**Product**
A 400 W AC servo motor with a built-in holding brake and position feedback.

**Who needs it and why**
- Builders of small robots, feeders and vertical axes. Their load must stay up when power is off.

**Performance**
- 1.3 N m continuous at 3000 rpm, bolted to a metal machine in air of 40 °C
- 3.8 N m for short peaks; 6000 rpm at reduced torque
- Shaft load 245 N across at mid-shaft, with 98 N along it either way; 20,000 h bearing life at 3000 rpm
- Brake holds 1.3 N m without power. It opens on 24 V DC wired either way round, also when hot and 5% low. It holds only and does not stop moving loads.
- Position to 20 bits a turn, incremental, on a serial line

**Must fit**
- 60 mm square flange, 50 h7 pilot 3 mm high, four M4 bolts on a 70 mm circle, put in from behind
- Shaft 14 h6 × 30 mm, 5 × 5 mm key, M5 thread in the end
- 200 V three-phase drive; 5 V for the feedback
- Existing cable sets: 4-pole power (3 A continuous), 2-pole brake, 7-pole feedback, all on one side

**Limits**
- At most 155 mm behind the mounting face
- At most 1.9 kg
- IP67 with plugs fitted, except where the shaft leaves
- Protective earth to the body

**Business**
- 30,000 a year
- Mid-priced: cost matters, but not ahead of reliability
- Our plant machines, winds, moulds and assembles. Regular suppliers cover castings, forgings, sheet metal, sintered parts, profiles, rubber, wire forms, electronics, coatings and catalogue parts.

**Design reasoning**

**Torque inside a 60 mm square**

The cable and the drive set the winding before anything else does. 1.3 N m on a 3 A cable needs at least 0.43 N m/A. At 6000 rpm the motor's own voltage must stay under 200 V, which allows at most 0.55 N m/A. I choose 0.5: 2.6 A at rated torque, about 91 V between lines at 3000 rpm and 181 V at 6000.

A rotor of 30 mm diameter and 39 mm length needs a shear stress in the air gap of 1.3 / (2 × 27.6 cm³) = 24 kPa. That is reasonable for a potted winding cooled through its frame.

A distributed winding would run smoothly, but its lapped end turns would stand about 15 mm out at each end. One coil on each tooth stands 5.3 mm out, or 9.6 mm at the rear with the board and resin that join the coils. The lapped winding would take the motor from 137 to about 152 mm behind the face, nearly the whole 155 mm, and add copper that makes no torque. So I take twelve teeth and ten poles.

The slot mouths are only 2 mm wide, and a winding needle would need a free lane in every slot. I therefore split the core into twelve segments, wind each in the open with 60 turns of 0.53 mm wire, and close them to a ring. A ring-shaped FR4 board joins four coils in series per phase, so all coils are wound alike.

Ten poles against twelve teeth give 60 cogging steps a turn, 6° apart. Two rows of magnets set 3° apart cancel the main part. Both rows use one lamination: the second pack is turned over. Glass tape binds the magnets and leaves 0.35 mm of air gap.

The warm winding loses 3 × 2.6² × 1.9 Ω × 1.35 = 52 W. Epoxy round the end turns carries heat to the frame. I estimate 95 °C at the frame and 110 °C in the winding, still to be tested.

**The shaft load and the rear bearing**

The front bearing sits in the flange, with its centre 8.5 mm behind the mounting face, and the rear one 97 mm further back. With 245 N at 15 mm in front of the face, the rear bearing carries 245 × 23.5 / 97 = 59 N and the front one 304 N. The large load goes straight into the customer's machine.

The worst thrust is an outward pull of 98 N plus 60 N of preload. That makes an equivalent load of about 460 N, and a 6202 then has a fatigue life of (7650 / 460)³ million turns, about 25,000 h at 3000 rpm. The smaller 6002 reaches only about 12,000 h, so it is out.

The rear bearing could sit directly behind the rotor, with brake and encoder overhung. The code disc would then hang more than 40 mm beyond it, and any tilt would show in the reading. I put the brake between the bearings and a 6001 behind it, which leaves 14.5 mm of overhang.

Between the bearings the aluminium grows about 0.08 mm more than the steel shaft when hot. The front bearing is therefore fixed by retaining rings and bonded in, and the rear one slides against a wave washer. An O-ring in its seat keeps it from creeping round.

**A brake that ignores polarity**

A permanent-magnet brake has no lost motion, but on reversed supply its coil adds to the magnet and it stays shut. A spring-applied brake opens either way round, so I take that.

Each of the six springs has a rate of 80,000 × 0.7⁴ / (8 × 3.3³ × 7) = 9.5 N/mm. Pressed in by 2.38 mm, they give 136 N together. When wear has opened the gap from 0.12 to 0.26 mm, 128 N remain. At a friction of 0.4 and 17.6 mm radius, one face would then hold 0.9 N m, which is too little. Two faces hold 1.8 N m.

The disc is phenolic, with a bonded lining on each side, and floats on a square steel hub. Armature and fixed plate are ground and nickel-plated steel. Three spacers set the gap and take the armature's torque.

Hot and 5% low, the 1120-turn coil gives 22.8 V / 86 Ω × 1120 = about 295 ampere-turns. The two worn gaps take roughly 255 of these, so the margin is thin: the iron's share has to be worked out, and may call for a lower wear limit than 0.26 mm.

**Twenty bits next to a magnet**

A magnetic sensor would be cheaper and shorter, but it would sit some 20 mm behind the brake's coil. I use a glass disc with 1024 lines, read by light and interpolated 1024 times, which makes 2²⁰ steps. The chips that interpolate, store and send are not in the model yet. The disc hub slides on the shaft until a gauge gives the 0.5 mm reading gap, and a set screw locks it.

**Housings for 30,000 a year**

The frame is an aluminium extrusion. A casting would need draft over 64.5 mm of bore, all to be cut away again. In steel the frame would weigh about 0.28 kg more and take the motor from 1.7 to 1.98 kg, over the limit. The corners are relieved by 10 × 10 mm so that the M4 bolts go in from behind.

The segmented core is 0.09 mm larger than the frame's bore and is shrunk in. At 95 °C the aluminium has grown 0.045 mm more than the steel, so half the grip remains; a dowel and the resin back it up.

Flange and brake housing have bosses, ribs and wells, and at this volume they pay for die-casting dies in A380. Their spigots, 54.99 mm in the frame's 55 mm bore, centre both bearings on the stator. The encoder cover is moulded in glass-filled PBT.

O-rings of 1 mm cord in 0.8 mm recesses seal the frame's ends. A 1 mm gasket, squeezed to 0.8 mm, seals the cover. An oil seal of 14 × 30 × 4 mm sits in the flange's front recess. Without it, gear oil could creep through the front bearing to the brake. Its lip runs on the 14 mm shaft and is of FKM, as NBR is good for about 100 °C and the frame alone comes near that. Pressing with an estimated 5 N at a friction of 0.4, the lip takes 0.014 N m, or 4.4 W at 3000 rpm, which the temperatures above leave out.

**Leads and order of assembly**

Three phase leads pass through a window in the frame to the connection board. The earth lead ends under an M3 screw on a bare seat. Resin then covers the board and the winding's joints, which keeps brake dust off them. The brake's leads have a turn of slack, so their plug can be drawn out through the socket's opening.

The wound ring goes into the hot frame from the front. Leads are soldered and the stator is potted. The rotor goes in with flange, front bearing and oil seal. The finished brake slides onto its hub by hand and in sight, and the rear bearing is pressed on by its inner ring. The brake housing then slides over both, and four long M3 screws pull it to the frame. Carrier, disc, board and cover follow. The disc's angle to the magnets is measured and stored in the board.

For service, four screws open the encoder, and the oil seal is changed from the front once the motor is off its machine. The brake can be reached by taking the encoder off and drawing off the housing; the disc's angle must then be stored again. The potted stator is replaced together with its frame.

**Check against the brief**

- 1.3 N m continuous at 40 °C: to be tested; the temperatures are estimates.
- 3.8 N m peak: to be tested. I expect 8.6 A, which contacts and leads bear only for the moments that the drive's overload trip allows.
- 6000 rpm: 181 V of 200 V warm, about 197 V with cold magnets; the winding's drop has to be worked out, and the torque left there is to be tested.
- 3 A cable: 2.7 A with the drag of seal and iron, if the torque constant, still to be measured, is 0.5 N m/A.
- Shaft load and life: met for fatigue, 25,000 h against 20,000 h, and 18 MPa of bending in the shaft; grease life in a hot flange is to be tested.
- Brake holding 1.3 N m: met by calculation, 1.8 N m when worn. It needs a friction of at least 0.29, so oil on the linings would defeat it and let a vertical load fall. Every motor therefore has the oil seal in its flange. A worn lip would let oil in again, so the shaft under it must be hardened, which the model lacks, and the lip's life is to be tested, and as the lip adds friction and heat, the 1.3 N m test must be run with it.
- Brake opening: either polarity met; hot and 5% low to be tested.
- 20 bits on a serial line: 1024 × 1024 gives the resolution, but the board's missing chips must first be chosen. Accuracy is coarser: 0.003 mm of disc eccentricity at 14 mm radius is 0.7 minutes of arc.
- Flange, pilot, shaft and sockets: met, with a 60 mm square, a pilot of 49.99 × 3 mm, a shaft of 13.995 × 30 mm, and 4, 2 and 7 poles on one side.
- Bolts from behind: met, but the feedback socket's tower stands about 105 mm behind the head of one bolt, which needs a short or angled key.
- Length: met, 137.3 mm of 155 mm, over the small screw head at the rear.
- Mass: met, 1.7 kg of 1.9 kg.
- IP67: to be tested.
- Earth: met for the frame, by its own contact and lead. Flange and brake housing meet it only through anodised faces and threads; the threads must be masked and the bond measured.
- Cost: not costed.

Three more weak spots stay open. The shut brake lets the shaft turn 1.4° in all, and about 2.6° at the loosest fit of disc and hub; the buyer must say whether a held load may sink that far. The encoder board works at up to 95 °C, so its receiver is bought graded for 125 °C, and its other chips must be too. There is no temperature sensor in the winding, which relies on the drive's overload trip; that must be matched to this winding, or a sensor added.

design.py (build123d, millimetres) builds the pieces and their assembly, and ends with product, the parts list, where each made piece names the folder of its shop programs. Its other words: bodies: what moves as one, the first standing still; joins: how the copies of a body hold; joints: a tree, each at 0 in the pose drawn; after: joints that move first; stops: copies that meet at the end of a range; springs: their two ends; cables: drawn only; order: each copy with the way it comes from, and how far; show: about six seconds of the product at work; stands: false if it is held, hung or bolted down; mounted: what a wall, door or bench holds; in_place: wound, tied or threaded where it sits; yearly: how many are made in a year; spec: the ratings, loads, sizes and flows of such a product; drives: what moves each axis; tools: tool points with their payload; tolerances: datums, sizes and fits that matter, by piece. Part 1 of 3:

FILE: design.py
"""400 W AC servo motor with a 60 mm flange, a spring-applied brake and an optical encoder.

Every piece is built about its own z axis, which is the motor's axis and points to the rear; its -x side carries the sockets.
A name that ends in _AT is a station, counted from the mounting face.
"""

from functools import cache
from math import asin, cos, degrees, radians, sin, sqrt, tan

from build123d import *


# ---------------------------------------------------------------- outside
HALF = 30                                       # half of the square section, and the height of the axis
LOBE, EDGE_R, ROOT_R = 20, 2.5, 6               # the corners are relieved for the mounting bolts
FRAME_AT, HOUSING_AT, COVER_AT, END_AT = 7.5, 72, 112.5, 135.5
FRAME_L, HOUSING_L, COVER_L = HOUSING_AT - FRAME_AT, COVER_AT - HOUSING_AT, END_AT - COVER_AT
TIE_R, TIE_TURN = 31.5, 32                      # tie screws stand in every other lobe, cover screws in the rest
COVER_TURN = 90 - TIE_TURN
STOCK = 0.5                                     # machining stock on the castings
LEAD_IN = 0.3
TAP_DRILL = {2: 1.6, 2.5: 2.05, 3: 2.5, 5: 4.2}
PITCH = {2: 0.4, 2.5: 0.45, 3: 0.5, 5: 0.8}
CLEAR = {2: 2.2, 2.5: 2.7, 3: 3.4}

# ---------------------------------------------------------------- front flange: IEC 60072 style, 50 h7 pilot, 4 x M4 on a 70 circle
EAR_T, CLIP_D, CLIP_R, FLANGE_DRAFT = 6.5, 80, 2, 1.5
PILOT_D, PILOT_H = 49.99, 3
BOLT_R, BOLT_HOLE = 35, 4.5
RECESS_D, RECESS_AT, THROAT_D = 30, 1.2, 19.5   # seat of the oil seal
OIL_SEAL_W = 4                                  # keeps gear oil off the brake's linings
POCKET_W, POCKET_DEPTH = 6.8, 3.3
BORE_D = 55                                     # the frame's bore, which takes the stator and both spigots
SPIGOT_D, FRONT_SPIGOT, REAR_SPIGOT = BORE_D - 0.01, 3, 2.3  # h7 in H7: they centre both bearings on the stator
HUB_D, HUB_AT = 40, 17
WELL_D, WELL_AT, RIB_T, RIB_AT, RIBS = 50.6, 1.5, 2, 7, 6
CORE_DRAFT, CAST_R = 3, 0.8

# ---------------------------------------------------------------- bearings and their rings
FRONT_BEARING = (15, 35, 11, 21.4)              # 6202: bore, outside, width, inner ring
REAR_BEARING = (12, 28, 8, 17.1)                # 6001
FRONT_BEARING_AT, REAR_BEARING_AT = 3, 101.5
COLLAR_AT = FRONT_BEARING_AT + FRONT_BEARING[2]
FRONT_BORE, REAR_BORE = FRONT_BEARING[1] + 0.02, REAR_BEARING[1] + 0.01     # the front bearing is bonded in, so that it cannot float when hot; the rear one slides in H6
CREEP_AT, CREEP_W = 104.8, 1.5                  # groove of the O-ring that keeps the rear bearing from creeping
SEAL_RELIEF_D, SEAL_RELIEF = 29, 0.5            # the shoulder touches the outer ring only
BORE_GROOVE_D, BORE_GROOVE_W, BORE_RING_T = 37, 1.6, 1.5       # DIN 472, 35 x 1.5
SHAFT_GROOVE_D, SHAFT_GROOVE_W, SHAFT_RING_T = 14.3, 1.1, 1    # groove to DIN 471, 15 x 1; a spiral ring, as lugs would not pass the throat
WAVE_GAP, WAVE_T, WAVE_PRELOAD = 1, 0.4, 0.7    # preloads the bearings with 60 N, well over the O-ring's drag
WAVE_AT = REAR_BEARING_AT + REAR_BEARING[2]

# ---------------------------------------------------------------- frame
EXTRUDED_BORE, CHANNEL_D = 52.6, 54.4           # left as the stator's shoulder, with a channel for the phase leads
SEAL_D, SEAL_DEPTH, CORD = 57.8, 0.8, 1         # O-ring recess at each end
TIE_THREAD = 11
POWER_AT, POWER_UP = 61.5, 2                    # middle of the power socket
POWER_SCREWS = 10.5
WINDOW_AT, WINDOW_UP, WINDOW, WINDOW_R = 65, -1.1, (5, 8.2), 2     # way of the phase leads
EARTH_AT, EARTH_UP, EARTH_SEAT = 64.7, 6.9, (10, 6, 0.2)           # M3 in the thick wall behind the stack, on a milled seat that is masked in anodising
DOWEL_AT, DOWEL_D, DOWEL_L, DOWEL_IN = 58, 2, 4, 0.65              # clocks the stator

# ---------------------------------------------------------------- stator: 12 segments, each wound by itself and then closed to a ring
# 0.5 N m an ampere when warm: 1.3 N m at 2.6 A, and 3.8 N m at 8.6 A. The turns lie in six layers that have 63 places, and fill 71% of the lined slot.
# At rated load copper loses 52 W, iron 10 W and the brake 7 W: on its heat sink in air of 40 C the frame reaches about 95 C and the winding 110 C (class B), without the oil seal's 4.4 W.
TURNS = 60
STACK_AT, LAMINATION_T, LAMINATIONS = 23, 0.5, 78
STACK_L = LAMINATIONS * LAMINATION_T
STACK_END = STACK_AT + STACK_L
STATOR_D, STATOR_BORE = BORE_D + 0.09, 31      # shrunk into the heated frame
TEETH, TOOTH_W, SHOE_R, YOKE_R, SLOT_MOUTH, SLOT_CORNER = 12, 4, 16.6, 24.5, 2, 0.3
HALF_SLOT = 180 / TEETH
TONGUE_R, TONGUE_D = 26.45, 1.1                 # tongue and groove between neighbours
BACK_GROOVE = (0.8, DOWEL_D + 0.1)              # for the winder's chuck and the frame's dowel
PEG_R, PEG_HOLE, PEG_H = 25.5, 1, 1.5           # the hole lines up the stack, and then takes the insulators' pegs
LINER, LINER_PLAY, LINER_LAP = 0.2, 0.01, 2     # film that closes round each side of a coil, and stands CAP_T out of the stack at both ends
CAP_T, CAP_D, CAP_BORE, CAP_GAP, CHEEK_T, CHEEK_W = 2, 52.2, 31.3, 0.15, 1, (6, 10.8)
COIL_BUILD, WIRE_D = 3.3, 0.58                  # 0.53 wire over its enamel
CHEEK_H = CAP_T + COIL_BUILD
BLOCK_R, BLOCK_FROM, STAND_OFF = 13.8, 2.3, 1.1                    # the terminals' block overhangs the balance ring
PIN_R, PIN_OFF, PIN_D, PIN_L, PIN_GRIP = 15.1, 1.8, 1, 5.3, 2.2    # a coil's start and finish are wrapped round them and soldered
STAR_BOARD_AT, STAR_BOARD_T, STAR_BOARD_D, STAR_BOARD_BORE = STACK_END + CHEEK_H + STAND_OFF, 1.2, 46, 27.2
PIN_HOLE, FEED_HOLE, FEED_R, FEED_TURN, PHASE_D = 1.3, 1, 21.4, 9, 1.1
FRONT_POTTING_H, REAR_POTTING_H = 5.7, 9.6      # the rear resin covers the board, its joints and the phase leads

# ---------------------------------------------------------------- rotor: 10 poles on two bonded packs, one turned over
POLES, CORE_D, RING_BORE, POLE_RIB = 10, 25, 17, (0.7, 1)
ROW = LAMINATIONS // 2
ROW_L = ROW * LAMINATION_T
MAGNET_L, MAGNET_T, MAGNET_EDGE, MAGNET_PLAY, GLUE, SKEW = ROW_L - 0.5, 2.5, 1, 0.06, 0.03, 3
CORE_PLAY, CORE_KEYWAY_W, CORE_KEYWAY_FLOOR = 0.04, 3, 7.55        # the packs slide on with retaining compound, and a tab in their bore keys them
BINDING_T = 0.15
BALANCE_D, BALANCE_T, BALANCE_HOLE, BALANCE_R = 29.5, 1.5, 2, 11.6
CORE_SEAT_AT = STACK_AT - BALANCE_T

# ---------------------------------------------------------------- shaft: 14 h6 x 30, key DIN 6885 5 x 5, end tapped M5
TIP_AT, OUTPUT_D, TIP_CHAMFER, STEP_AT = -30, 13.995, 0.8, 0.3
KEY_W, KEY_L, KEYWAY_L, KEYWAY_DEPTH, KEY_TURN = 5, 22.5, 25, 3, -30
KEYWAY_W = KEY_W - 0.02                         # P9, so that the key stays in
TIP_THREAD, TIP_CENTRE, STUB_CENTRE = 10, 5.6, 2.5      # 60 degree centres
BEARING_GRIP, RING_GRIP, HUB_GRIP = 0.008, 0.05, 0.03   # k5 under the bearings; the thin brake hub bears less than the balance rings
COLLAR_D, WAIST_D, NECK_D, STUB_D = 19.5, 16.4, 14.2, 8
RELIEF_W, RELIEF_DEPTH = 1.1, 0.2
STUB_AT, SHAFT_END_AT = 110.3, 121
FLAT_AT, FLAT_L, FLAT_R = 117, 4.6, 3.5         # for the disc hub's screw, in line with the keyways

# ---------------------------------------------------------------- brake
# Six springs press with 140 N on two linings of 17.6 mean radius: 2 N m at their friction of 0.4, and still 1.3 N m at 0.27.
# Hot and on 5% less voltage the coil pulls 260 N across the new gap, and lifts the armature until wear has opened the gap to 0.26.
YOKE_D, YOKE_BORE, YOKE_L, YOKE_BACK_AT = 50, 16.5, 17, 99.5
YOKE_AT = YOKE_BACK_AT - YOKE_L
YOKE_PILOT_D, YOKE_PILOT_H = REAR_BEARING[1] - 0.04, 1.2
GROOVE_IN, GROOVE_OUT, GROOVE_DEPTH = 13.1, 19.3, 13.5
BRAKE_R, MOUNT_TURN, SPACER_TURN, SPRING_TURN, SPRINGS = 22.1, 15, 75, 45, 6
MOUNT_THREAD, SPACER_THREAD = 5, 5
SPRING_POCKET, SPRING_DEPTH = 4.2, 10.1
SPRING_D, SPRING_WIRE, SPRING_COILS, SPRING_FREE = 4, 0.7, 7, 12.6
STROKE, ARMATURE_T, PLATE_T, PLATE_D = 0.12, 2.8, 2.3, 49.6        # the spacers are picked in steps of 0.02 to give that gap
LINING_T, LINING_D, LINING_BORE = 0.5, 39, 31
WEB_T, DISC_BOSS_D, DISC_BOSS_L = 1.6, 29.5, 4                     # the disc's boss reaches into the plate
ARMATURE_AT = YOKE_AT - STROKE - ARMATURE_T
WEB_AT = ARMATURE_AT - LINING_T - WEB_T
LINING_AT = WEB_AT - LINING_T
PLATE_AT = LINING_AT - PLATE_T
SPRING_L, SPACER_L = SPRING_DEPTH + STROKE, YOKE_AT - LINING_AT
SPACER_D, NOTCH_W, NOTCH_R, PLATE_BORE = 4.5, 4.6, 2, LINING_BORE  # notches and square together leave 1.4 degrees of play
BRAKE_HUB_AT, BRAKE_HUB_L, BRAKE_HUB_BORE, BRAKE_HUB_D, SQUARE, SQUARE_PLAY = 72.5, 6.6, 15, 24, 19, 0.15   # the moulded disc slides on the flats of bar drawn to h9
HUB_LEAD_IN, DISC_LEAD_IN = 0.5, 0.7            # together more than the 0.7 that the disc can lie aside between the spacers
BOBBIN_SUNK = 0.6                               # under the pole face, so that the gate's vestige on its front keeps off the armature
BOBBIN_L, BOBBIN_WALL, BOBBIN_PLAY, BOBBIN_DRAFT = GROOVE_DEPTH - BOBBIN_SUNK, 0.85, 0.1, 1
BOBBIN_FILLET, BOBBIN_EDGE_R = 0.5, 1.4         # between barrel and cheeks: in the winding room, and one wall more in the bore
BRAKE_LEAD_R, BRAKE_LEAD_UP, BRAKE_LEAD_HOLE = 18, 3, 2.2

# ---------------------------------------------------------------- brake housing
HOUSING_DRAFT, ROOM_DRAFT, ROOM_D, REAR_WALL = 0.75, 1.5, 52.6, 3
BOSS_D, MOUNT_BOSS_D, MOUNT_SINK_D, MOUNT_SINK, ENCODER_BOSS_D, ENCODER_BOSS_L = 33.2, 8.4, 6, 7, 5.5, 10
REAR_THROAT_D, REGISTER_D, REGISTER_H = 17, 20, 1.2
PAD_AT, PAD_TOP, PAD_W, PAD_R, PAD_DRAFT, PAD_BLEND = 93.3, 32.7, 19.4, 2.5, 6, 0.6
BRAKE_SOCKET_AT, BRAKE_SOCKET_UP, BRAKE_SCREWS, BRAKE_WAY_D = 103.7, 7.2, (6.1, 6.9), 9
COVER_THREAD, CARRIER_THREAD, PAD_THREAD = 6.5, 6.5, 4

# ---------------------------------------------------------------- encoder
DISC_AT, DISC_T, DISC_D, DISC_BORE, TRACK_R, TRACK_TURN = 120, 1, 34, 10, 14, 135
DISC_HUB_AT, DISC_HUB_D, DISC_PLAY, HUB_SCREW_L = 114.3, 16, 0.3, 4        # the play lets the disc be centred on its track
READ_GAP, RECEIVER = 0.5, (5, 5, 0.9)
BOARD_AT, BOARD_T, BOARD_D, BOARD_BORE = DISC_AT + DISC_T + READ_GAP + RECEIVER[2], 1.6, 46, 8
CARRIER_R, CARRIER_TURN, CARRIER_D, CARRIER_WALL, CARRIER_BOSS_D = 20, 75, 41.5, 1.5, 5
KEY_WAY_W, KEY_WAY_AT = 4, 115                  # notch in the carrier, through which a key reaches the hub's screw
BOARD_PEG_R, BOARD_PEG_TURNS, BOARD_PEG_HOLE = 20.3, (97, 262), 1.6
LAMP_D, LAMP_H, LAMP_FLANGE, LAMP_TAB, LAMP_LEADS = 4.7, 4.2, (5.4, 0.4), 1, 2.54      # TO-46
LAMP_SEAT, LAMP_FLOOR, LAMP_CUP_H, LAMP_PAD_R, LAMP_HOLE = 2.6, 0.8, 5.5, 20.3, 0.8
HEADER_R, HEADER, HEADER_WAYS = 20.5, (5.35, 7, 3.2), 5    # Molex Pico-Clasp, 1 mm pitch, side entry

# ---------------------------------------------------------------- encoder cover
COVER_INSET, COVER_DRAFT, COVER_WALL, COVER_EDGE_R, COVER_RIDGE_R = 0.6, 1, 2, 0.8, 1.2
GASKET_GAP, GASKET_T, GASKET_BORE, FOOT_D = 0.8, 1, 47.4, 5.2  # the feet set the gasket's squeeze
LUG_H, RELIEF_SIDE, RELIEF_FLOOR, RELIEF_R = 4.5, 11.7, 21.6, 4
NOTCH_H, NOTCH_SIDE, NOTCH_FLOOR, NOTCH_ROOT = 5.8, 12.6, 22.6, 2.5
NOTCH_DRAFT = 3                                 # the mould's halves shut on each other along the notches' walls
TOWER_UP, TOWER_W, TOWER_TOP, TOWER_FROM, TOWER_TO, TOWER_BEVEL = -16.7, 21.2, 39.5, 3.5, 19.3, 2.3
ENCODER_SOCKET_AT, INSERTS, INSERT_D, INSERT_L = 124.8, (4.1, 7.7), 3, 4
SEAT, SEAT_SLOT, SEAT_DEPTH, LEDGE = (9, 10.4), (3.4, 17.4), 3, 0.6
STEP_TOP, STEP_UP, STEP_DOWN, STEP_FROM = 31.7, 3, -16, 6
LID_SCREW, LID_SEAT, LID_PILOT = (-29.4, -0.8), 4.3, (1.8, 5.5)

# ---------------------------------------------------------------- sockets and labels
POWER_BASE, POWER_SHROUD, POWER_HOLLOW, POWER_SEAT = (16, 25.6, 5.5), (7, 15.6, 10), (12.6, 16, 3.8), 3.6
BRAKE_BASE, BRAKE_SHROUD = (16.4, 18, 1.8), (6.6, 8.6, 8.3)
ENCODER_SHROUD = (6.2, 9.4, 5.5)
CONTACT_PITCH, CONTACT_D, SIGNAL_D, SIGNAL_PITCH = 3.2, 1, 0.5, 1.8
LABEL_T, WARNING_AT, WARNING_R, WARNING_CORNER = 0.1, 38.8, 9.6, 1.2
RATING, RATING_AT = (44, 26), 40

ON_FLOOR = (Align.CENTER, Align.CENTER, Align.MIN)


def polar(r, turn):
    return r * cos(radians(turn)), r * sin(radians(turn))


def circle_of(r, count, turn=0):
    return [polar(r, turn + 360 * k / count) for k in range(count)]


def side(height, along=0, up=0):
    """A plane on the sockets' side of a piece: x runs to the rear, y up, z outward."""
    return Plane((-height, up, along), x_dir=(0, 0, 1), z_dir=(-1, 0, 0))


def half_section(points, rounded=(), radius=0.6):
    """The (radius, z) outline of a round piece, with fillets at the corners so numbered."""
    with BuildSketch(Plane.XZ) as section:
        with BuildLine():
            Polyline(*points, close=True)
        make_face()
        if rounded:
            fillet([section.vertices().sort_by_distance(points[k])[0] for k in rounded], radius)
    return section.sketch


def ring_section(inside, outside, z0, z1, edge=0):
    a, b = inside / 2, outside / 2
    if not edge:
        return half_section([(a, z0), (b, z0), (b, z1), (a, z1)])
    return half_section([(a + edge, z0), (b - edge, z0), (b, z0 + edge), (b, z1 - edge), (b - edge, z1), (a + edge, z1), (a, z1 - edge), (a, z0 + edge)])


def drafted(sketch, amount, angle):
    """An extrusion whose sides lean in by the draft angle."""
    with BuildPart() as body:
        for face in sketch.faces():
            way = face.normal_at() * (1 if amount > 0 else -1)
            with BuildPart() as prism:
                extrude(face, amount=amount)
                draft([f for f in prism.faces() if abs(f.normal_at().dot(way)) < 0.1], Plane(face.center(), z_dir=way), angle)
    return body.part


def drilled(size, thread):
    """Depth of the full diameter under a blind thread."""
    return thread + 3 * PITCH[size]


def tapped_hole(size, thread):
    """A blind tapped hole that goes down from z = 0, with the drill's run-out and point."""
    core, depth = TAP_DRILL[size] / 2, drilled(size, thread)
    with BuildPart() as hole:
        revolve(half_section([(0, 0), (size / 2, 0), (size / 2, -thread), (core, -thread), (core, -depth), (0, -depth - core * tan(radians(20)))]), Axis.Z)
    return hole.part


def body_outline(inset=0, z=0):
    """The square with relieved corners that runs the length of the motor."""
    half, lobe = HALF - inset, LOBE - inset
    with BuildSketch(Plane.XY.offset(z)) as outline:
        Rectangle(2 * half, 2 * lobe)
        Rectangle(2 * lobe, 2 * half)
        fillet(outline.vertices().group_by(SortBy.DISTANCE)[0], ROOT_R + inset)
        fillet(outline.vertices().group_by(SortBy.DISTANCE)[-1], EDGE_R - inset)
    return outline.sketch


# ================================================================ housings
FLANGE_FRONT = [(THROAT_D / 2, RECESS_AT), (RECESS_D / 2, RECESS_AT), (RECESS_D / 2, -PILOT_H + 0.5), (RECESS_D / 2 + 0.5, -PILOT_H),
                (PILOT_D / 2 - LEAD_IN, -PILOT_H), (PILOT_D / 2, -PILOT_H + LEAD_IN), (PILOT_D / 2, 0), (CLIP_D / 2 + 1, 0)]
FLANGE_SEAT = [(FRONT_BORE / 2 + 0.5, HUB_AT), (FRONT_BORE / 2, HUB_AT - 0.5), (FRONT_BORE / 2, FRONT_BEARING_AT),
               (THROAT_D / 2, FRONT_BEARING_AT), (THROAT_D / 2, RECESS_AT - 1)]
FLANGE_SPIGOT = [(WELL_D / 2 - 1, FRAME_AT + FRONT_SPIGOT), (SPIGOT_D / 2 - 0.5, FRAME_AT + FRONT_SPIGOT), (SPIGOT_D / 2, FRAME_AT + FRONT_SPIGOT - 0.5),
                 (SPIGOT_D / 2, FRAME_AT), (CLIP_D / 2, FRAME_AT)]


def flange_casting():
    """Parted on the mounting face; the well between hub and spigot is cored and ribbed."""
    slope, spigot_end, hub_end = tan(radians(CORE_DRAFT)), FRAME_AT + FRONT_SPIGOT + STOCK, HUB_AT + STOCK
    hub_r = lambda z: HUB_D / 2 + (hub_end - z) * slope
    pilot_r, seat_r, recess_r = PILOT_D / 2 + STOCK, FRONT_BEARING[1] / 2 - 0.3, RECESS_D / 2 - 0.3
    floor, relief, ceiling = FRONT_BEARING_AT + STOCK, FRONT_BEARING_AT - SEAL_RELIEF, RECESS_AT - STOCK
    with BuildPart() as casting:
        with BuildSketch(Plane.XY.offset(-STOCK)) as plate:
            Rectangle(2 * HALF, 2 * HALF)
            Circle(CLIP_D / 2, mode=Mode.INTERSECT)
            fillet(plate.vertices(), CLIP_R)
        extrude(amount=EAR_T + STOCK, taper=FLANGE_DRAFT)
        add(drafted(body_outline((EAR_T + STOCK) * tan(radians(FLANGE_DRAFT)), EAR_T), FRAME_AT + STOCK - EAR_T, FLANGE_DRAFT))
        revolve(half_section([(0, -PILOT_H - STOCK), (pilot_r - 0.2, -PILOT_H - STOCK), (pilot_r, -STOCK), (SPIGOT_D / 2 + STOCK, FRAME_AT + STOCK),
                              (SPIGOT_D / 2 + STOCK - 0.2, spigot_end), (hub_r(spigot_end), spigot_end), (HUB_D / 2, hub_end), (0, hub_end)]), Axis.Z)
        fillet([e for z, r in ((-STOCK, pilot_r), (FRAME_AT + STOCK, SPIGOT_D / 2 + STOCK)) for e in casting.edges().filter_by(GeomType.CIRCLE)
                if abs(e.center().Z - z) < 0.01 and abs(e.radius - r) < 0.01], 0.6)
        with BuildPart(mode=Mode.SUBTRACT) as well:
            revolve(half_section([(hub_r(spigot_end), spigot_end), (hub_r(WELL_AT), WELL_AT), (WELL_D / 2 - (spigot_end - WELL_AT) * slope, WELL_AT), (WELL_D / 2, spigot_end)]), Axis.Z)
            with BuildSketch(Plane.XY.offset(WELL_AT)):
                with PolarLocations((HUB_D + WELL_D) / 4, RIBS):
                    Rectangle(WELL_D - HUB_D, RIB_T + 2 * (RIB_AT - WELL_AT) * slope)
            extrude(amount=RIB_AT - WELL_AT, taper=CORE_DRAFT, mode=Mode.SUBTRACT)
            fillet([e for e in well.edges() if e.bounding_box().min.Z < WELL_AT + 0.01], CAST_R)
        revolve(half_section([(0, -PILOT_H - STOCK), (recess_r, -PILOT_H - STOCK), (recess_r - 0.35, ceiling), (THROAT_D / 2 - 0.6, ceiling), (THROAT_D / 2 - 0.3, relief),
                              (SEAL_RELIEF_D / 2 - STOCK, relief), (SEAL_RELIEF_D / 2 + STOCK, floor), (seat_r - 0.65, floor), (seat_r, hub_end), (0, hub_end)], (2, 7)), Axis.Z, mode=Mode.SUBTRACT)
    return casting.part


def make_front_flange():
    with BuildPart() as flange:
        add(flange_casting())
        revolve(half_section([(0, RECESS_AT), *FLANGE_FRONT, (CLIP_D / 2 + 1, -10), (0, -10)]), Axis.Z, mode=Mode.SUBTRACT)
        revolve(half_section([(0, 20), (HUB_D / 2 + 1, 20), (HUB_D / 2 + 1, HUB_AT), *FLANGE_SEAT, (0, RECESS_AT - 1)]), Axis.Z, mode=Mode.SUBTRACT)
        revolve(half_section([*FLANGE_SPIGOT, (CLIP_D / 2, 15), (WELL_D / 2 - 1, 15)]), Axis.Z, mode=Mode.SUBTRACT)
        revolve(ring_section(FRONT_BEARING[1] - 1, BORE_GROOVE_D, COLLAR_AT, COLLAR_AT + BORE_GROOVE_W), Axis.Z, mode=Mode.SUBTRACT)
        with BuildSketch():
            with PolarLocations(BOLT_R, 4, 45):
                Circle(BOLT_HOLE / 2)
            with PolarLocations(TIE_R, 4, TIE_TURN):
                Circle(CLEAR[3] / 2)
        extrude(amount=FRAME_AT, mode=Mode.SUBTRACT)
        with BuildSketch():                     # screw pockets, open to the edge
            with PolarLocations(0, 4):
                with Locations(Pos(*polar(TIE_R, TIE_TURN)) * Pos(POCKET_W / 2, 0)):
                    SlotCenterToCenter(POCKET_W, POCKET_W)
        extrude(amount=POCKET_DEPTH, mode=Mode.SUBTRACT)
    return flange.part


FRAME_END = [(SEAL_D / 2, 0), (SEAL_D / 2, SEAL_DEPTH), (BORE_D / 2 + LEAD_IN, SEAL_DEPTH), (BORE_D / 2, SEAL_DEPTH + LEAD_IN)]
SHOULDER, SPIGOT_SEAT = STACK_END - FRAME_AT, FRAME_L - REAR_SPIGOT - 0.2
POWER_HOLES = [(POWER_AT - FRAME_AT, POWER_UP + s * POWER_SCREWS) for s in (1, -1)]
EARTH_HOLE, DOWEL_HOLE = (EARTH_AT - FRAME_AT, EARTH_UP), (DOWEL_AT - FRAME_AT, 0)


def frame_section():
    with BuildSketch() as section:
        add(body_outline())
        Circle(EXTRUDED_BORE / 2, mode=Mode.SUBTRACT)
        with BuildSketch(mode=Mode.PRIVATE) as channel:
            with Locations((0, WINDOW_UP)):
                Rectangle(HALF, WINDOW[1], align=(Align.MAX, Align.CENTER))
            Circle(CHANNEL_D / 2, mode=Mode.INTERSECT)
        add(channel.sketch, mode=Mode.SUBTRACT)
    return section.sketch


def make_stator_frame():
    """Bored from the front down to the shoulder on which the stator stops."""
    with BuildPart() as frame:
        extrude(frame_section(), amount=FRAME_L)
        revolve(half_section([(0, 0), *FRAME_END, (BORE_D / 2, SHOULDER), (0, SHOULDER)]), Axis.Z, mode=Mode.SUBTRACT)
        revolve(half_section([(0, FRAME_L), *[(r, FRAME_L - z) for r, z in FRAME_END], (BORE_D / 2, SPIGOT_SEAT), (0, SPIGOT_SEAT)]), Axis.Z, mode=Mode.SUBTRACT)
        for x, y in circle_of(TIE_R, 4, TIE_TURN):
            with Locations(Pos(x, y, FRAME_L), Pos(x, y, 0) * Rot(180, 0, 0)):
                add(tapped_hole(3, TIE_THREAD), mode=Mode.SUBTRACT)
        with BuildSketch(side(HALF)):
            for d, spots in ((2, POWER_HOLES), (3, [EARTH_HOLE]), (DOWEL_D, [DOWEL_HOLE])):
                with Locations(*spots):
                    Circle(d / 2)
            with Locations((WINDOW_AT - FRAME_AT, WINDOW_UP)):
                RectangleRounded(*WINDOW, WINDOW_R)
        extrude(amount=-10, mode=Mode.SUBTRACT)
        with BuildSketch(side(HALF, *EARTH_HOLE)):
            with Locations(((EARTH_SEAT[1] - EARTH_SEAT[0]) / 2, 0)):
                SlotOverall(*EARTH_SEAT[:2])
        extrude(amount=-EARTH_SEAT[2], mode=Mode.SUBTRACT)
    return frame.part


YOKE_SEAT, WAVE_SEAT = YOKE_BACK_AT - HOUSING_AT, WAVE_AT + WAVE_GAP - HOUSING_AT
HOUSING_SPIGOT = [(ROOM_D / 2 - 1, -REAR_SPIGOT), (SPIGOT_D / 2 - LEAD_IN, -REAR_SPIGOT), (SPIGOT_D / 2, -REAR_SPIGOT + LEAD_IN), (SPIGOT_D / 2, 0), (CLIP_D / 2, 0)]
HOUSING_SEAT = [(REAR_BORE / 2 + LEAD_IN, YOKE_SEAT), (REAR_BORE / 2, YOKE_SEAT + LEAD_IN), (REAR_BORE / 2, WAVE_SEAT),
                (REAR_THROAT_D / 2, WAVE_SEAT), (REAR_THROAT_D / 2, HOUSING_L + REGISTER_H + 1)]
HOUSING_REAR = [(REAR_THROAT_D / 2 - 1, HOUSING_L + REGISTER_H), (REGISTER_D / 2 - LEAD_IN, HOUSING_L + REGISTER_H), (REGISTER_D / 2, HOUSING_L + REGISTER_H - LEAD_IN),
                (REGISTER_D / 2, HOUSING_L), (CLIP_D / 2, HOUSING_L)]
BRAKE_SOCKET_SCREWS = [(BRAKE_SOCKET_AT + s * BRAKE_SCREWS[0], BRAKE_SOCKET_UP + s * BRAKE_SCREWS[1]) for s in (1, -1)]
YOKE_SEAT_D, CREEP_D = YOKE_D + 0.6, REAR_BEARING[1] + 2 * SEAL_DEPTH


def brake_way():
    """Cored through the pad, for the brake's leads."""
    with BuildPart() as way:
        with BuildSketch(side(PAD_TOP + STOCK, BRAKE_SOCKET_AT - HOUSING_AT, BRAKE_SOCKET_UP)):
            Circle(BRAKE_WAY_D / 2)
        extrude(amount=-11.5, taper=CORE_DRAFT)
    return way.part


def housing_room():
    """What the die's core takes out: the brake's room, less the bosses and webs on its floor."""
    mouth, floor = -REAR_SPIGOT - STOCK, HOUSING_L - REAR_WALL
    boss_h = floor - YOKE_SEAT + STOCK
    grown = boss_h * tan(radians(CORE_DRAFT))
    with BuildPart() as room:
        with BuildSketch(Plane.XY.offset(mouth)):
            Circle(ROOM_D / 2)
        extrude(amount=floor - mouth, taper=ROOM_DRAFT)
        with BuildSketch(Plane.XY.offset(floor)):           # bearing boss, and three webs that carry the brake
            Circle(BOSS_D / 2 + grown)
            with PolarLocations(BRAKE_R, 3, MOUNT_TURN):
                Rectangle(BRAKE_R, MOUNT_BOSS_D + grown)
        extrude(amount=-boss_h, taper=CORE_DRAFT, mode=Mode.SUBTRACT)
        with BuildSketch(Plane.XY.offset(floor)):           # bosses for the encoder's screws
            with PolarLocations(CARRIER_R - 2, 3, CARRIER_TURN):
                SlotCenterToCenter(4, ENCODER_BOSS_D + 0.5)
        extrude(amount=REAR_WALL - ENCODER_BOSS_L, taper=CORE_DRAFT, mode=Mode.SUBTRACT)
        fillet([e for e in room.edges() if e.bounding_box().max.Z > floor - 0.01], CAST_R)
    return room.part


def housing_casting():
    """Parted on the front face; a slide forms the socket's pad and the way through it."""
    front, rear = -STOCK, HOUSING_L + STOCK
    mouth, pad_from, pad_root = -REAR_SPIGOT - STOCK, PAD_AT - HOUSING_AT, HALF - 1
    seat_r = REAR_BEARING[1] / 2 - 0.3
    with BuildPart() as casting:
        extrude(body_outline(0, front), amount=rear - front, taper=HOUSING_DRAFT)
        with BuildSketch(side(pad_root, pad_from, BRAKE_SOCKET_UP)):
            RectangleRounded(HOUSING_L, PAD_W, PAD_R, align=(Align.MIN, Align.CENTER))
        extrude(amount=PAD_TOP + STOCK - pad_root, taper=PAD_DRAFT)
        split(bisect_by=Plane.XY.offset(rear), keep=Keep.BOTTOM)
        fillet(casting.edges().filter_by_position(Axis.X, -HALF, 0.7 - HALF).filter_by_position(Axis.Z, pad_from - 0.1, rear - 0.1), PAD_BLEND)
        revolve(half_section([(0, mouth), (SPIGOT_D / 2 + 0.35, mouth), (SPIGOT_D / 2 + STOCK, front), (REGISTER_D / 2 + STOCK, rear),
                              (REGISTER_D / 2 + 0.35, rear + REGISTER_H), (0, rear + REGISTER_H)]), Axis.Z)
        add(housing_room(), mode=Mode.SUBTRACT)
        revolve(half_section([(0, YOKE_SEAT - STOCK), (seat_r, YOKE_SEAT - STOCK), (seat_r - 0.55, WAVE_SEAT - STOCK), (REAR_THROAT_D / 2 - 0.3, WAVE_SEAT - STOCK),
                              (REAR_THROAT_D / 2 - 0.7, rear + REGISTER_H), (0, rear + REGISTER_H)], (2,)), Axis.Z, mode=Mode.SUBTRACT)
        with BuildSketch(Plane.XY.offset(rear)):            # cored wells for the brake's screws
            with PolarLocations(BRAKE_R, 3, MOUNT_TURN):
                Circle(MOUNT_SINK_D / 2 - 0.2)
        extrude(amount=-MOUNT_SINK, taper=4, mode=Mode.SUBTRACT)
        add(brake_way(), mode=Mode.SUBTRACT)
    return casting.part


def make_brake_housing():
    with BuildPart() as housing:
        add(housing_casting())
        revolve(half_section([*HOUSING_SPIGOT, (CLIP_D / 2, -5), (ROOM_D / 2 - 1, -5)]), Axis.Z, mode=Mode.SUBTRACT)
        revolve(half_section([(0, 0), (YOKE_SEAT_D / 2, 0), (YOKE_SEAT_D / 2, YOKE_SEAT), *HOUSING_SEAT, (0, HOUSING_SEAT[-1][1])]), Axis.Z, mode=Mode.SUBTRACT)
        revolve(ring_section(REAR_BEARING[1] - 1, CREEP_D, CREEP_AT - HOUSING_AT, CREEP_AT + CREEP_W - HOUSING_AT), Axis.Z, mode=Mode.SUBTRACT)
        revolve(half_section([*HOUSING_REAR, (CLIP_D / 2, HOUSING_L + 5), (HOUSING_REAR[0][0], HOUSING_L + 5)]), Axis.Z, mode=Mode.SUBTRACT)
        with Locations(Plane.XY.offset(HOUSING_L)):
            with PolarLocations(TIE_R, 4, TIE_TURN):
                Hole(CLEAR[3] / 2)
            with PolarLocations(BRAKE_R, 3, MOUNT_TURN):
                CounterBoreHole(CLEAR[3] / 2, MOUNT_SINK_D / 2, MOUNT_SINK, HOUSING_L - YOKE_SEAT)
            with PolarLocations(TIE_R, 4, COVER_TURN):
                add(tapped_hole(2.5, COVER_THREAD), mode=Mode.SUBTRACT)
            with PolarLocations(CARRIER_R, 3, CARRIER_TURN):
                add(tapped_hole(2, CARRIER_THREAD), mode=Mode.SUBTRACT)
        with Locations(side(PAD_TOP, -HOUSING_AT)):
            with Locations((BRAKE_SOCKET_AT, BRAKE_SOCKET_UP)):
                Box(HOUSING_L, HOUSING_L, 2, align=ON_FLOOR, mode=Mode.SUBTRACT)
            with Locations(*BRAKE_SOCKET_SCREWS):
                add(tapped_hole(2, PAD_THREAD), mode=Mode.SUBTRACT)
    return housing.part


def lobe_corner(flank, floor, radius, z, turns, mirrored=False, width=14):
    """What lies beyond a rounded corner in one lobe of each quarter turn."""
    with BuildSketch(Plane.XY.offset(z)) as corners:
        for turn in turns:
            with Locations(Rot(0, 0, turn)):
                with Locations((flank, floor) if mirrored else (floor, flank)):
                    RectangleRounded(width, 14, radius, align=Align.MIN)
    return corners.sketch


def socket_seat(inset=0):
    """Cross-shaped seat of the encoder socket, between the four inserts."""
    with BuildSketch() as seat:
        RectangleRounded(SEAT[0] - 2 * inset, SEAT[1] - 2 * inset, 0.8)
        RectangleRounded(SEAT_SLOT[0] - 2 * inset, SEAT_SLOT[1] - 2 * inset, 0.8)
    return seat.sketch


QUARTERS, TOWER_QUARTER = (0, 90, 180, 270), 180
TOWER_FACE = side(TOWER_TOP, ENCODER_SOCKET_AT - COVER_AT, TOWER_UP)
TOWER_INSERTS = [(a * INSERTS[0], b * INSERTS[1]) for a in (1, -1) for b in (1, -1)]
TOWER_ROOT, TOWER_DRAFT, TOWER_CORED = LOBE - COVER_INSET - 1, 0.75, 17.5


def screw_reliefs(turns, width=14):
    """Room behind the lugs for the cover's screws and their driver."""
    grown = (COVER_L - LUG_H) * tan(radians(COVER_DRAFT))
    return drafted(lobe_corner(RELIEF_SIDE - grown, RELIEF_FLOOR - grown, RELIEF_R, COVER_L, turns, True, width), LUG_H - COVER_L, COVER_DRAFT)


def tower_relief():
    return screw_reliefs([TOWER_QUARTER], 2 * RELIEF_R + 0.7)


def cover_outside():
    """The cover's solid form: drafted body, screw reliefs, socket tower and the step beside it."""
    with BuildPart() as outside:
        extrude(body_outline(COVER_INSET, GASKET_GAP), amount=COVER_L - GASKET_GAP, taper=COVER_DRAFT)
        add(screw_reliefs(QUARTERS), mode=Mode.SUBTRACT)
        ridges = [e for e in outside.edges(Select.NEW) if e.length > COVER_L - LUG_H - 1]
        fillet(ridges, COVER_RIDGE_R)
        fillet(outside.edges().group_by(Axis.Z)[-1], COVER_EDGE_R)
        with BuildSketch(side(TOWER_ROOT, (TOWER_FROM + TOWER_TO) / 2, TOWER_UP)):
            RectangleRounded(TOWER_TO - TOWER_FROM, TOWER_W, 1)
        extrude(amount=TOWER_TOP - TOWER_ROOT, taper=TOWER_DRAFT)
        add(tower_relief(), mode=Mode.SUBTRACT)
        with BuildSketch(Plane.XZ):
            Polygon((-TOWER_TOP + TOWER_BEVEL * 1.4, TOWER_FROM), (-TOWER_TOP, TOWER_FROM + TOWER_BEVEL), (-TOWER_TOP, TOWER_FROM), align=None)
        extrude(amount=HALF, mode=Mode.SUBTRACT)
        with BuildSketch(side(HALF - 2, (STEP_FROM + COVER_L - 0.2) / 2, (STEP_UP + STEP_DOWN) / 2)):
            RectangleRounded(COVER_L - 0.2 - STEP_FROM, STEP_UP - STEP_DOWN, 0.8)
        extrude(amount=STEP_TOP - HALF + 2, taper=2)
        with BuildSketch(Plane.XY.offset(COVER_L - 1)):
            with Locations(LID_SCREW):
                Circle(LID_SEAT / 2)
        extrude(amount=1)
    return outside.part


def cover_hollow():
    """What is cored from the rear: the lobe behind the tower, and the lid screw's hole."""
    with BuildPart() as cores:
        with BuildSketch(Plane.XY.offset(COVER_L), mode=Mode.PRIVATE) as hollow:
            with Locations((-24.8, -14.2)):
                RectangleRounded(6.4, 5.6, 1.5)
        add(drafted(hollow.sketch, -4.5, 2))
        with BuildSketch(Plane.XY.offset(COVER_L)):
            with Locations(LID_SCREW):
                Circle(LID_PILOT[0] / 2)
        extrude(amount=-LID_PILOT[1], taper=0.5)
    return cores.part


def cover_core():
    """What the mould's core takes out from the front: the room, the notches for the tie screws' heads, and the screw holes."""
    arm, waist, square = HALF - COVER_INSET - COVER_WALL, RELIEF_SIDE - COVER_WALL, RELIEF_FLOOR - COVER_WALL
    plain = [q for q in QUARTERS if q != TOWER_QUARTER]
    with BuildPart() as core:
        with BuildSketch() as room:
            Rectangle(2 * arm, 2 * waist)
            Rectangle(2 * waist, 2 * arm)
            Rectangle(2 * square, 2 * square)
            fillet(room.vertices().group_by(SortBy.DISTANCE)[0], RELIEF_R + 1.5)
            fillet([v for group in room.vertices().group_by(SortBy.DISTANCE)[-2:] for v in group], 1.5)
        extrude(amount=COVER_L - COVER_WALL, taper=COVER_DRAFT)
        fillet(core.edges().group_by(Axis.Z)[-1], 0.8)
        extrude(lobe_corner(NOTCH_SIDE, NOTCH_FLOOR, NOTCH_ROOT, 0, plain), amount=NOTCH_H, taper=NOTCH_DRAFT)
        with BuildSketch(Plane.XY.offset(NOTCH_H), mode=Mode.PRIVATE) as hollows:    # the lobes behind the notches are cored out
            with Locations(*[Rot(0, 0, q) * Pos(NOTCH_FLOOR + 0.4, NOTCH_SIDE + 1) for q in plain]):
                RectangleRounded(4.6, 4.2, 1.2, align=Align.MIN)
        add(drafted(hollows.sketch, COVER_L - COVER_WALL - NOTCH_H, COVER_DRAFT))
        with BuildSketch():
            with PolarLocations(TIE_R, 4, COVER_TURN):
                Circle(CLEAR[2.5] / 2 + 0.1)
        extrude(amount=LUG_H, taper=COVER_DRAFT)
    return core.part


def cover_slide():
    """What the slide takes out of the tower: the socket's seat, the way for its leads, the inserts' holes, and the notch in front of it."""
    lean = (TOWER_TOP - TOWER_ROOT) * tan(radians(TOWER_DRAFT))
    with BuildPart() as slide:
        with BuildSketch(side(TOWER_TOP, TOWER_FROM + lean, 0.3 - NOTCH_SIDE), mode=Mode.PRIVATE) as notch:
            RectangleRounded(6, 15, 0.5, align=Align.MAX)
        add(drafted(notch.sketch, NOTCH_FLOOR - TOWER_TOP, TOWER_DRAFT))
        add(drafted(TOWER_FACE * socket_seat(), -SEAT_DEPTH, 0.5))
        add(drafted(TOWER_FACE * socket_seat(LEDGE), -TOWER_CORED, 0.75))
        with BuildSketch(TOWER_FACE):
            RectangleRounded(SEAT[0] - 2 * LEDGE, SEAT[1] - 2 * LEDGE, 0.8)
        extrude(amount=-20.4, taper=0.75)
        with BuildSketch(TOWER_FACE):
            with Locations(*TOWER_INSERTS):
                Circle(INSERT_D / 2)
        extrude(amount=-INSERT_L)
        for x, y in TOWER_INSERTS:              # the lower pins also core out the tower's foot
            with BuildSketch(TOWER_FACE.offset(-INSERT_L)):
                with Locations((x, y)):
                    Circle(INSERT_D / 2 - 0.15)
            extrude(amount=-4 if y > 0 else INSERT_L - TOWER_CORED, taper=0.75)
    return slide.part


def make_encoder_cover():
    with BuildPart() as cover:
        add(cover_outside())
        with BuildSketch(Plane.XY.offset(GASKET_GAP)):
            with PolarLocations(TIE_R, 4, COVER_TURN):
                Circle(FOOT_D / 2)
        extrude(amount=-GASKET_GAP, taper=3)
        add(cover_core(), mode=Mode.SUBTRACT)
        add(cover_slide(), mode=Mode.SUBTRACT)
        add(cover_hollow(), mode=Mode.SUBTRACT)
    return cover.part


def make_cover_gasket():
    with BuildPart() as gasket:
        with BuildSketch():
            add(body_outline(COVER_INSET))
            add(lobe_corner(NOTCH_SIDE, NOTCH_FLOOR, NOTCH_ROOT, 0, QUARTERS), mode=Mode.SUBTRACT)
            add(lobe_corner(NOTCH_SIDE, NOTCH_FLOOR, NOTCH_ROOT, 0, QUARTERS, True), mode=Mode.SUBTRACT)
            Circle(GASKET_BORE / 2, mode=Mode.SUBTRACT)
        extrude(amount=GASKET_T)
    return gasket.part


# ================================================================ stator
def slot_side(x, inset=0):
    """The point at x on the slot's middle line beside the tooth on +x, or that far short of it."""
    return x, x * tan(radians(HALF_SLOT)) - inset / cos(radians(HALF_SLOT))


def tooth_outline(bore, outside, inset=0):
    """Shoe, tooth and a twelfth of the yoke, on +x."""
    half = [slot_side(bore / 2 - 2, SLOT_MOUTH / 2), slot_side(SHOE_R, SLOT_MOUTH / 2), (SHOE_R, TOOTH_W / 2), (YOKE_R, TOOTH_W / 2), slot_side(YOKE_R, inset), slot_side(HALF, inset)]
    with BuildSketch() as tooth:
        Polygon(*[(x, -y) for x, y in half], *half[::-1], align=None)
        Circle(outside / 2, mode=Mode.INTERSECT)
        Circle(bore / 2, mode=Mode.SUBTRACT)
        fillet([v for v in tooth.vertices() if abs(abs(v.Y) - TOOTH_W / 2) < 0.01], SLOT_CORNER)
    return tooth.sketch


def make_stator_lamination():
    """One leaf of a segment."""
    with BuildPart() as lamination:
        with BuildSketch():
            add(tooth_outline(STATOR_BORE, STATOR_D))
            with Locations(polar(TONGUE_R, HALF_SLOT)):
                Circle(TONGUE_D / 2 - 0.01)
            with Locations(polar(TONGUE_R, -HALF_SLOT)):
                Circle(TONGUE_D / 2, mode=Mode.SUBTRACT)
            with Locations((STATOR_D / 2, 0)):
                RectangleRounded(2 * BACK_GROOVE[0], BACK_GROOVE[1], 0.25, mode=Mode.SUBTRACT)
            with Locations((PEG_R, 0)):
                Circle(PEG_HOLE / 2, mode=Mode.SUBTRACT)
        extrude(amount=LAMINATION_T)
    return lamination.part


LINER_L, LINED = STACK_L + 2 * CAP_T, LINER + LINER_PLAY


def liner_path(depth):
    """Ends and corners of the film at that depth under its outer face: the long flap, shoe, tooth, yoke, and the short flap that tucks in."""
    off = LINER_PLAY + depth
    tuck = off + LINED
    along = lambda x, inset: slot_side(x - inset * sin(radians(-HALF_SLOT)), inset)
    return [along(YOKE_R - 2 * LINER, off), slot_side(SHOE_R + off, off), (SHOE_R + off, TOOTH_W / 2 + off), (YOKE_R - off, TOOTH_W / 2 + off),
            slot_side(YOKE_R - off, tuck), along(YOKE_R - 2 * LINER - LINER_LAP, tuck)]


def make_slot_liner():
    """The winder cuts and creases it. It lies on the tooth's +y flank, with z = 0 in its middle; the flaps are laid over the coil after winding."""
    outer, inner = liner_path(0), liner_path(LINER)
    with BuildPart() as liner:
        with BuildSketch():
            with BuildLine():
                FilletPolyline(*outer, radius=2 * LINER)
                FilletPolyline(*inner, radius=LINER)
                Line(outer[0], inner[0])
                Line(outer[-1], inner[-1])
            make_face()
        extrude(amount=LINER_L / 2, both=True)
    return liner.part


@cache
def make_insulator():
    """The cap on one end of a segment: a bridge for the end turns between two cheeks, and a peg; z = 0 lies on the stack."""
    with BuildPart() as insulator:
        extrude(tooth_outline(CAP_BORE, CAP_D, CAP_GAP), amount=CAP_T)
        with BuildSketch(Plane.XY.offset(CAP_T), mode=Mode.PRIVATE) as cheeks:
            with Locations((SHOE_R, 0)):
                Rectangle(SHOE_R - CAP_BORE / 2, CHEEK_W[0], align=(Align.MAX, Align.CENTER))
            with Locations((YOKE_R, 0)):
                Rectangle(CHEEK_T, CHEEK_W[1], align=(Align.MIN, Align.CENTER))
        add(drafted(cheeks.sketch, CHEEK_H - CAP_T, 0.75))
        with BuildSketch():
            with Locations((PEG_R, 0)):
                Circle(PEG_HOLE / 2 - 0.02)
        extrude(amount=-PEG_H, taper=1)
    return insulator.part


PIN_SPOTS, PIN_FROM = [(PIN_R, s * PIN_OFF) for s in (-1, 1)], CHEEK_H - PIN_GRIP


@cache
def make_terminal_insulator():
    """The rear cap: its inner cheek carries a block for two pins, and a rib on which the board rests."""
    with BuildPart() as insulator:
        add(make_insulator())
        with BuildPart():
            with BuildSketch(Plane.XY.offset(CAP_T)):
                with Locations((BLOCK_R, 0)):
                    Rectangle(SHOE_R - BLOCK_R - 0.4, CHEEK_W[0] + 0.6, align=(Align.MIN, Align.CENTER))
            extrude(amount=CHEEK_H - CAP_T, taper=0.75)
            Cylinder(CAP_BORE / 2, BLOCK_FROM, align=ON_FLOOR, mode=Mode.SUBTRACT)
        with BuildSketch(Plane.XY.offset(CHEEK_H)):
            with Locations((PIN_R, 0)):
                Rectangle(2, 1.2)
        extrude(amount=STAND_OFF, taper=1)
        with Locations(*[(x, y, CHEEK_H) for x, y in PIN_SPOTS]):
            Hole(PIN_D / 2 - 0.005, PIN_GRIP)
    return insulator.part


def make_terminal_pin():
    return contact(PIN_D, 0, PIN_L)


@cache
def make_coil():
    """The turns round the tooth on +x, with both ends wrapped round their pins; z = 0 is the middle of the stack."""
    core, first, last = TOOTH_W + 2 * LINED, SHOE_R + LINED + 0.02, YOKE_R - LINED - 0.02
    build = lambda x: slot_side(x, LINED + 0.02)[1] - core / 2
    knee, wrap = first + (COIL_BUILD - build(first)) / tan(radians(HALF_SLOT)), STACK_L / 2 + CHEEK_H + 0.2
    with BuildPart() as coil:
        for x, depth in ((first, build(first)), (knee, COIL_BUILD), (last, COIL_BUILD)):
            with BuildSketch(Plane.YZ.offset(x)):
                RectangleRounded(core + 2 * depth, LINER_L + 2 * depth, depth + 0.5)
        loft(ruled=True)
        with BuildSketch(Plane.YZ):
            Rectangle(core, LINER_L)
        extrude(amount=YOKE_R, mode=Mode.SUBTRACT)
        with BuildSketch(Plane.XY.offset(LINER_L / 2 + 1)):
            with Locations(*[(first + WIRE_D, y) for x, y in PIN_SPOTS]):
                Circle(WIRE_D / 2)
        extrude(amount=wrap - LINER_L / 2 - 1)
        with BuildSketch(Plane.XY.offset(wrap)):
            with Locations(*PIN_SPOTS):
                Circle(PIN_D / 2 + WIRE_D)
                Rectangle(first + 1.5 * WIRE_D + 0.05 - PIN_R, WIRE_D + 0.1, align=(Align.MIN, Align.CENTER))
                Circle(PIN_D / 2 + 0.02, mode=Mode.SUBTRACT)
        extrude(amount=WIRE_D)
    return coil.part


PIN_PADS = [tuple(Vector(*p).rotate(Axis.Z, 180 + 360 * k / TEETH))[:2] for k in range(TEETH) for p in PIN_SPOTS]
FEED_PADS = [polar(FEED_R, 180 + k * FEED_TURN) for k in (1, 0, -1)]   # U, V, W
PHASE_UPS = [WINDOW_UP + k * 2.6 for k in (-1, 0, 1)]
PHASE_BEND, PHASE_R, PHASE_OVER = 3.3, YOKE_R + CHEEK_T + PHASE_D / 2 + 0.1, STAR_BOARD_AT + STAR_BOARD_T + PHASE_D / 2 + 0.05

def make_connection_board():
    with BuildPart() as board:
        with BuildSketch():
            Circle(STAR_BOARD_D / 2)
            Circle(STAR_BOARD_BORE / 2, mode=Mode.SUBTRACT)
            with Locations(*PIN_PADS):
                Circle(PIN_HOLE / 2, mode=Mode.SUBTRACT)
            with Locations(*FEED_PADS):
                Circle(FEED_HOLE / 2, mode=Mode.SUBTRACT)
        extrude(amount=STAR_BOARD_T)
    return board.part


def make_front_potting():
    """Resin, cast under vacuum round a mandrel; it leads the end turns' heat to the frame."""
    with BuildPart() as resin:
        revolve(ring_section(CAP_BORE + 0.1, BORE_D, CAP_T, FRONT_POTTING_H), Axis.Z)
        with PolarLocations(0, TEETH):
            add(make_insulator(), mode=Mode.SUBTRACT)
            add(Pos(0, 0, -STACK_L / 2) * Rot(180, 0, 0) * make_coil(), mode=Mode.SUBTRACT)
    return resin.part


def make_rear_potting():
    """The same cast at the wired end, where it shuts every live joint off from the brake and its dust."""
    inside, mandrel, outside, step = BLOCK_R - 0.8, CAP_BORE / 2 + 0.05, EXTRUDED_BORE / 2, FRAME_AT + SPIGOT_SEAT - STACK_END
    low, high = PHASE_OVER - 2 * PHASE_BEND - STACK_END, PHASE_OVER - STACK_END
    with BuildPart() as resin:
        revolve(half_section([(inside, BLOCK_FROM), (mandrel, BLOCK_FROM), (mandrel, CAP_T), (outside, CAP_T), (outside, step), (outside - 0.3, step),
                              (outside - 0.3, REAR_POTTING_H), (inside, REAR_POTTING_H)]), Axis.Z)
        with BuildSketch(side(HALF, WINDOW_AT - STACK_END, WINDOW_UP)):    # it fills the frame's window, and beds the phase leads there
            RectangleRounded(*WINDOW, WINDOW_R)
        extrude(amount=YOKE_R + CHEEK_T - HALF)
        for up, pad in zip(PHASE_UPS, FEED_PADS):
            with BuildLine(mode=Mode.PRIVATE) as way:
                FilletPolyline((-HALF - 1, up, low), (-PHASE_R, up, low), (-PHASE_R, up, high), (*pad, high), radius=PHASE_BEND - 0.1)
            with BuildSketch(Plane(way.line @ 0, z_dir=way.line % 0)):
                Circle(PHASE_D / 2 + 0.15)
            sweep(path=way.line, mode=Mode.SUBTRACT)
        with PolarLocations(0, TEETH):
            add(make_terminal_insulator(), mode=Mode.SUBTRACT)
            add(Pos(0, 0, -STACK_L / 2) * make_coil(), mode=Mode.SUBTRACT)
        with Locations(*[(x, y, PIN_FROM) for x, y in PIN_PADS]):
            Cylinder(PIN_D / 2 + 0.1, PIN_L, align=ON_FLOOR, mode=Mode.SUBTRACT)
        revolve(ring_section(STAR_BOARD_BORE, STAR_BOARD_D, STAR_BOARD_AT - STACK_END, STAR_BOARD_AT + STAR_BOARD_T - STACK_END), Axis.Z, mode=Mode.SUBTRACT)
    return resin.part


# ================================================================ rotor
FRONT_SEAT_D, REAR_SEAT_D = FRONT_BEARING[0] + BEARING_GRIP, REAR_BEARING[0] + BEARING_GRIP
CORE_SEAT_D, HUB_SEAT_D, STUB_SEAT_D = RING_BORE + RING_GRIP, BRAKE_HUB_BORE + HUB_GRIP, STUB_D - 0.02
WAIST_AT, NECK_AT = STACK_END + BALANCE_T + 0.8, BRAKE_HUB_AT + BRAKE_HUB_L + 0.5
CORE_BORE, CORE_KEYWAY_AT = CORE_SEAT_D + CORE_PLAY, CORE_SEAT_AT + 0.2
# (diameter, from, to, chamfer) outward from the collar: the output end, then the encoder's end
SHAFT_FRONT = [(FRONT_SEAT_D, COLLAR_AT, STEP_AT, 0.25), (OUTPUT_D, STEP_AT, TIP_AT, TIP_CHAMFER)]
SHAFT_REAR = [(CORE_SEAT_D, CORE_SEAT_AT, WAIST_AT, 0.2), (WAIST_D, WAIST_AT, BRAKE_HUB_AT, 0.2), (HUB_SEAT_D, BRAKE_HUB_AT, NECK_AT, 0.25),
              (NECK_D, NECK_AT, REAR_BEARING_AT, 0.2), (REAR_SEAT_D, REAR_BEARING_AT, STUB_AT, 0.5), (STUB_SEAT_D, STUB_AT, SHAFT_END_AT, 0.5)]
# (diameter, from, width): the retaining ring's groove and the grinding reliefs
SHAFT_GROOVES = [(SHAFT_GROOVE_D, FRONT_BEARING_AT - SHAFT_GROOVE_W, SHAFT_GROOVE_W), (FRONT_BEARING[0] - 2 * RELIEF_DEPTH, COLLAR_AT - RELIEF_W, RELIEF_W),
                 (REAR_BEARING[0] - 2 * RELIEF_DEPTH, REAR_BEARING_AT, RELIEF_W)]


def shaft_steps(steps):
    """(radius, z) along a run of steps, each with its chamfer."""
    return [p for d, a, b, c in steps for p in ((d / 2, a), (d / 2, b - c * (1 if b > a else -1)), (d / 2 - c, b))]


def make_shaft():
    with BuildPart() as shaft:
        revolve(half_section([(0, TIP_AT), *shaft_steps(SHAFT_FRONT)[::-1], (COLLAR_D / 2, COLLAR_AT), (COLLAR_D / 2, CORE_SEAT_AT),
                              *shaft_steps(SHAFT_REAR), (0, SHAFT_END_AT)]), Axis.Z)
        for d, z, width in SHAFT_GROOVES:
            revolve(ring_section(d, d + 1, z, z + width), Axis.Z, mode=Mode.SUBTRACT)
        with Locations(Pos(0, 0, TIP_AT) * Rot(180, 0, 0)):
            add(tapped_hole(5, TIP_THREAD), mode=Mode.SUBTRACT)
            CounterSinkHole(2.5, TIP_CENTRE / 2, 2, 60)
        revolve(half_section([(0, SHAFT_END_AT), (STUB_CENTRE / 2, SHAFT_END_AT), (0, SHAFT_END_AT - STUB_CENTRE / 2 / tan(radians(30)))]), Axis.Z, mode=Mode.SUBTRACT)
        with BuildSketch(Plane.YZ.offset(CORE_KEYWAY_FLOOR)):
            with Locations((0, (CORE_KEYWAY_AT + NECK_AT) / 2)):
                SlotOverall(NECK_AT - CORE_KEYWAY_AT, CORE_KEYWAY_W, rotation=90)
        extrude(amount=COLLAR_D, mode=Mode.SUBTRACT)
        with BuildSketch(Plane.YZ.offset(FLAT_R)):
            with Locations((0, FLAT_AT)):
                Rectangle(STUB_D, FLAT_L)
        extrude(amount=STUB_D, mode=Mode.SUBTRACT)
        with BuildSketch(Plane.YZ.offset(OUTPUT_D / 2 - KEYWAY_DEPTH)):
            with Locations((0, TIP_AT)):
                SlotOverall(2 * KEYWAY_L, KEYWAY_W, rotation=90)
        extrude(amount=KEY_W, mode=Mode.SUBTRACT)
    return shaft.part


def make_key():
    """Lies along z, which ends at its round nose; x = 0 is its underside."""
    with BuildPart() as key:
        with BuildSketch(Plane.YZ):
            with Locations((0, -KEY_W / 2)):
                Circle(KEY_W / 2)
                Rectangle(KEY_W, KEY_L - KEY_W / 2, align=(Align.CENTER, Align.MAX))
        extrude(amount=KEY_W)
        chamfer(key.edges().group_by(Axis.X)[0] + key.edges().group_by(Axis.X)[-1], 0.25)
    return key.part


def make_rotor_lamination():
    """The tab stands half the skew off a pole, so a pack that is turned over stands the whole skew off the other."""
    with BuildPart() as lamination:
        with BuildSketch():
            Circle(CORE_D / 2)
            with PolarLocations(CORE_D / 2, POLES, 180 / POLES - SKEW / 2):
                Rectangle(2 * POLE_RIB[1], POLE_RIB[0])
            Circle(CORE_BORE / 2, mode=Mode.SUBTRACT)
            with Locations((CORE_KEYWAY_FLOOR + 0.1, 0)):
                RectangleRounded(2, CORE_KEYWAY_W - 0.06, 0.25, align=(Align.MIN, Align.CENTER))
        extrude(amount=LAMINATION_T)
    return lamination.part


def make_magnet():
    """Crowned segment on +x; its arcs are not concentric."""
    r = CORE_D / 2 + GLUE
    half = 180 / POLES - degrees(asin((POLE_RIB[0] / 2 + MAGNET_PLAY) / r))
    with BuildPart() as magnet:
        with BuildSketch():
            with BuildLine():
                ThreePointArc(polar(r, half), (r, 0), polar(r, -half))
                Line(polar(r, -half), polar(r + MAGNET_EDGE, -half))
                ThreePointArc(polar(r + MAGNET_EDGE, -half), (CORE_D / 2 + MAGNET_T, 0), polar(r + MAGNET_EDGE, half))
                Line(polar(r + MAGNET_EDGE, half), polar(r, half))
            make_face()
        extrude(amount=MAGNET_L)
    return magnet.part


def plain_ring(inside, outside, length, edge=0):
    with BuildPart() as ring:
        revolve(ring_section(inside, outside, 0, length, edge), Axis.Z)
    return ring.part


def make_binding():
    return plain_ring(CORE_D + 2 * MAGNET_T, CORE_D + 2 * (MAGNET_T + BINDING_T), STACK_L)


def make_balance_ring():
    with BuildPart() as ring:
        with BuildSketch():
            Circle(BALANCE_D / 2)
            Circle(RING_BORE / 2, mode=Mode.SUBTRACT)
            with PolarLocations(BALANCE_R, POLES):          # opened out to balance the rotor
                Circle(BALANCE_HOLE / 2, mode=Mode.SUBTRACT)
        extrude(amount=BALANCE_T)
    return ring.part
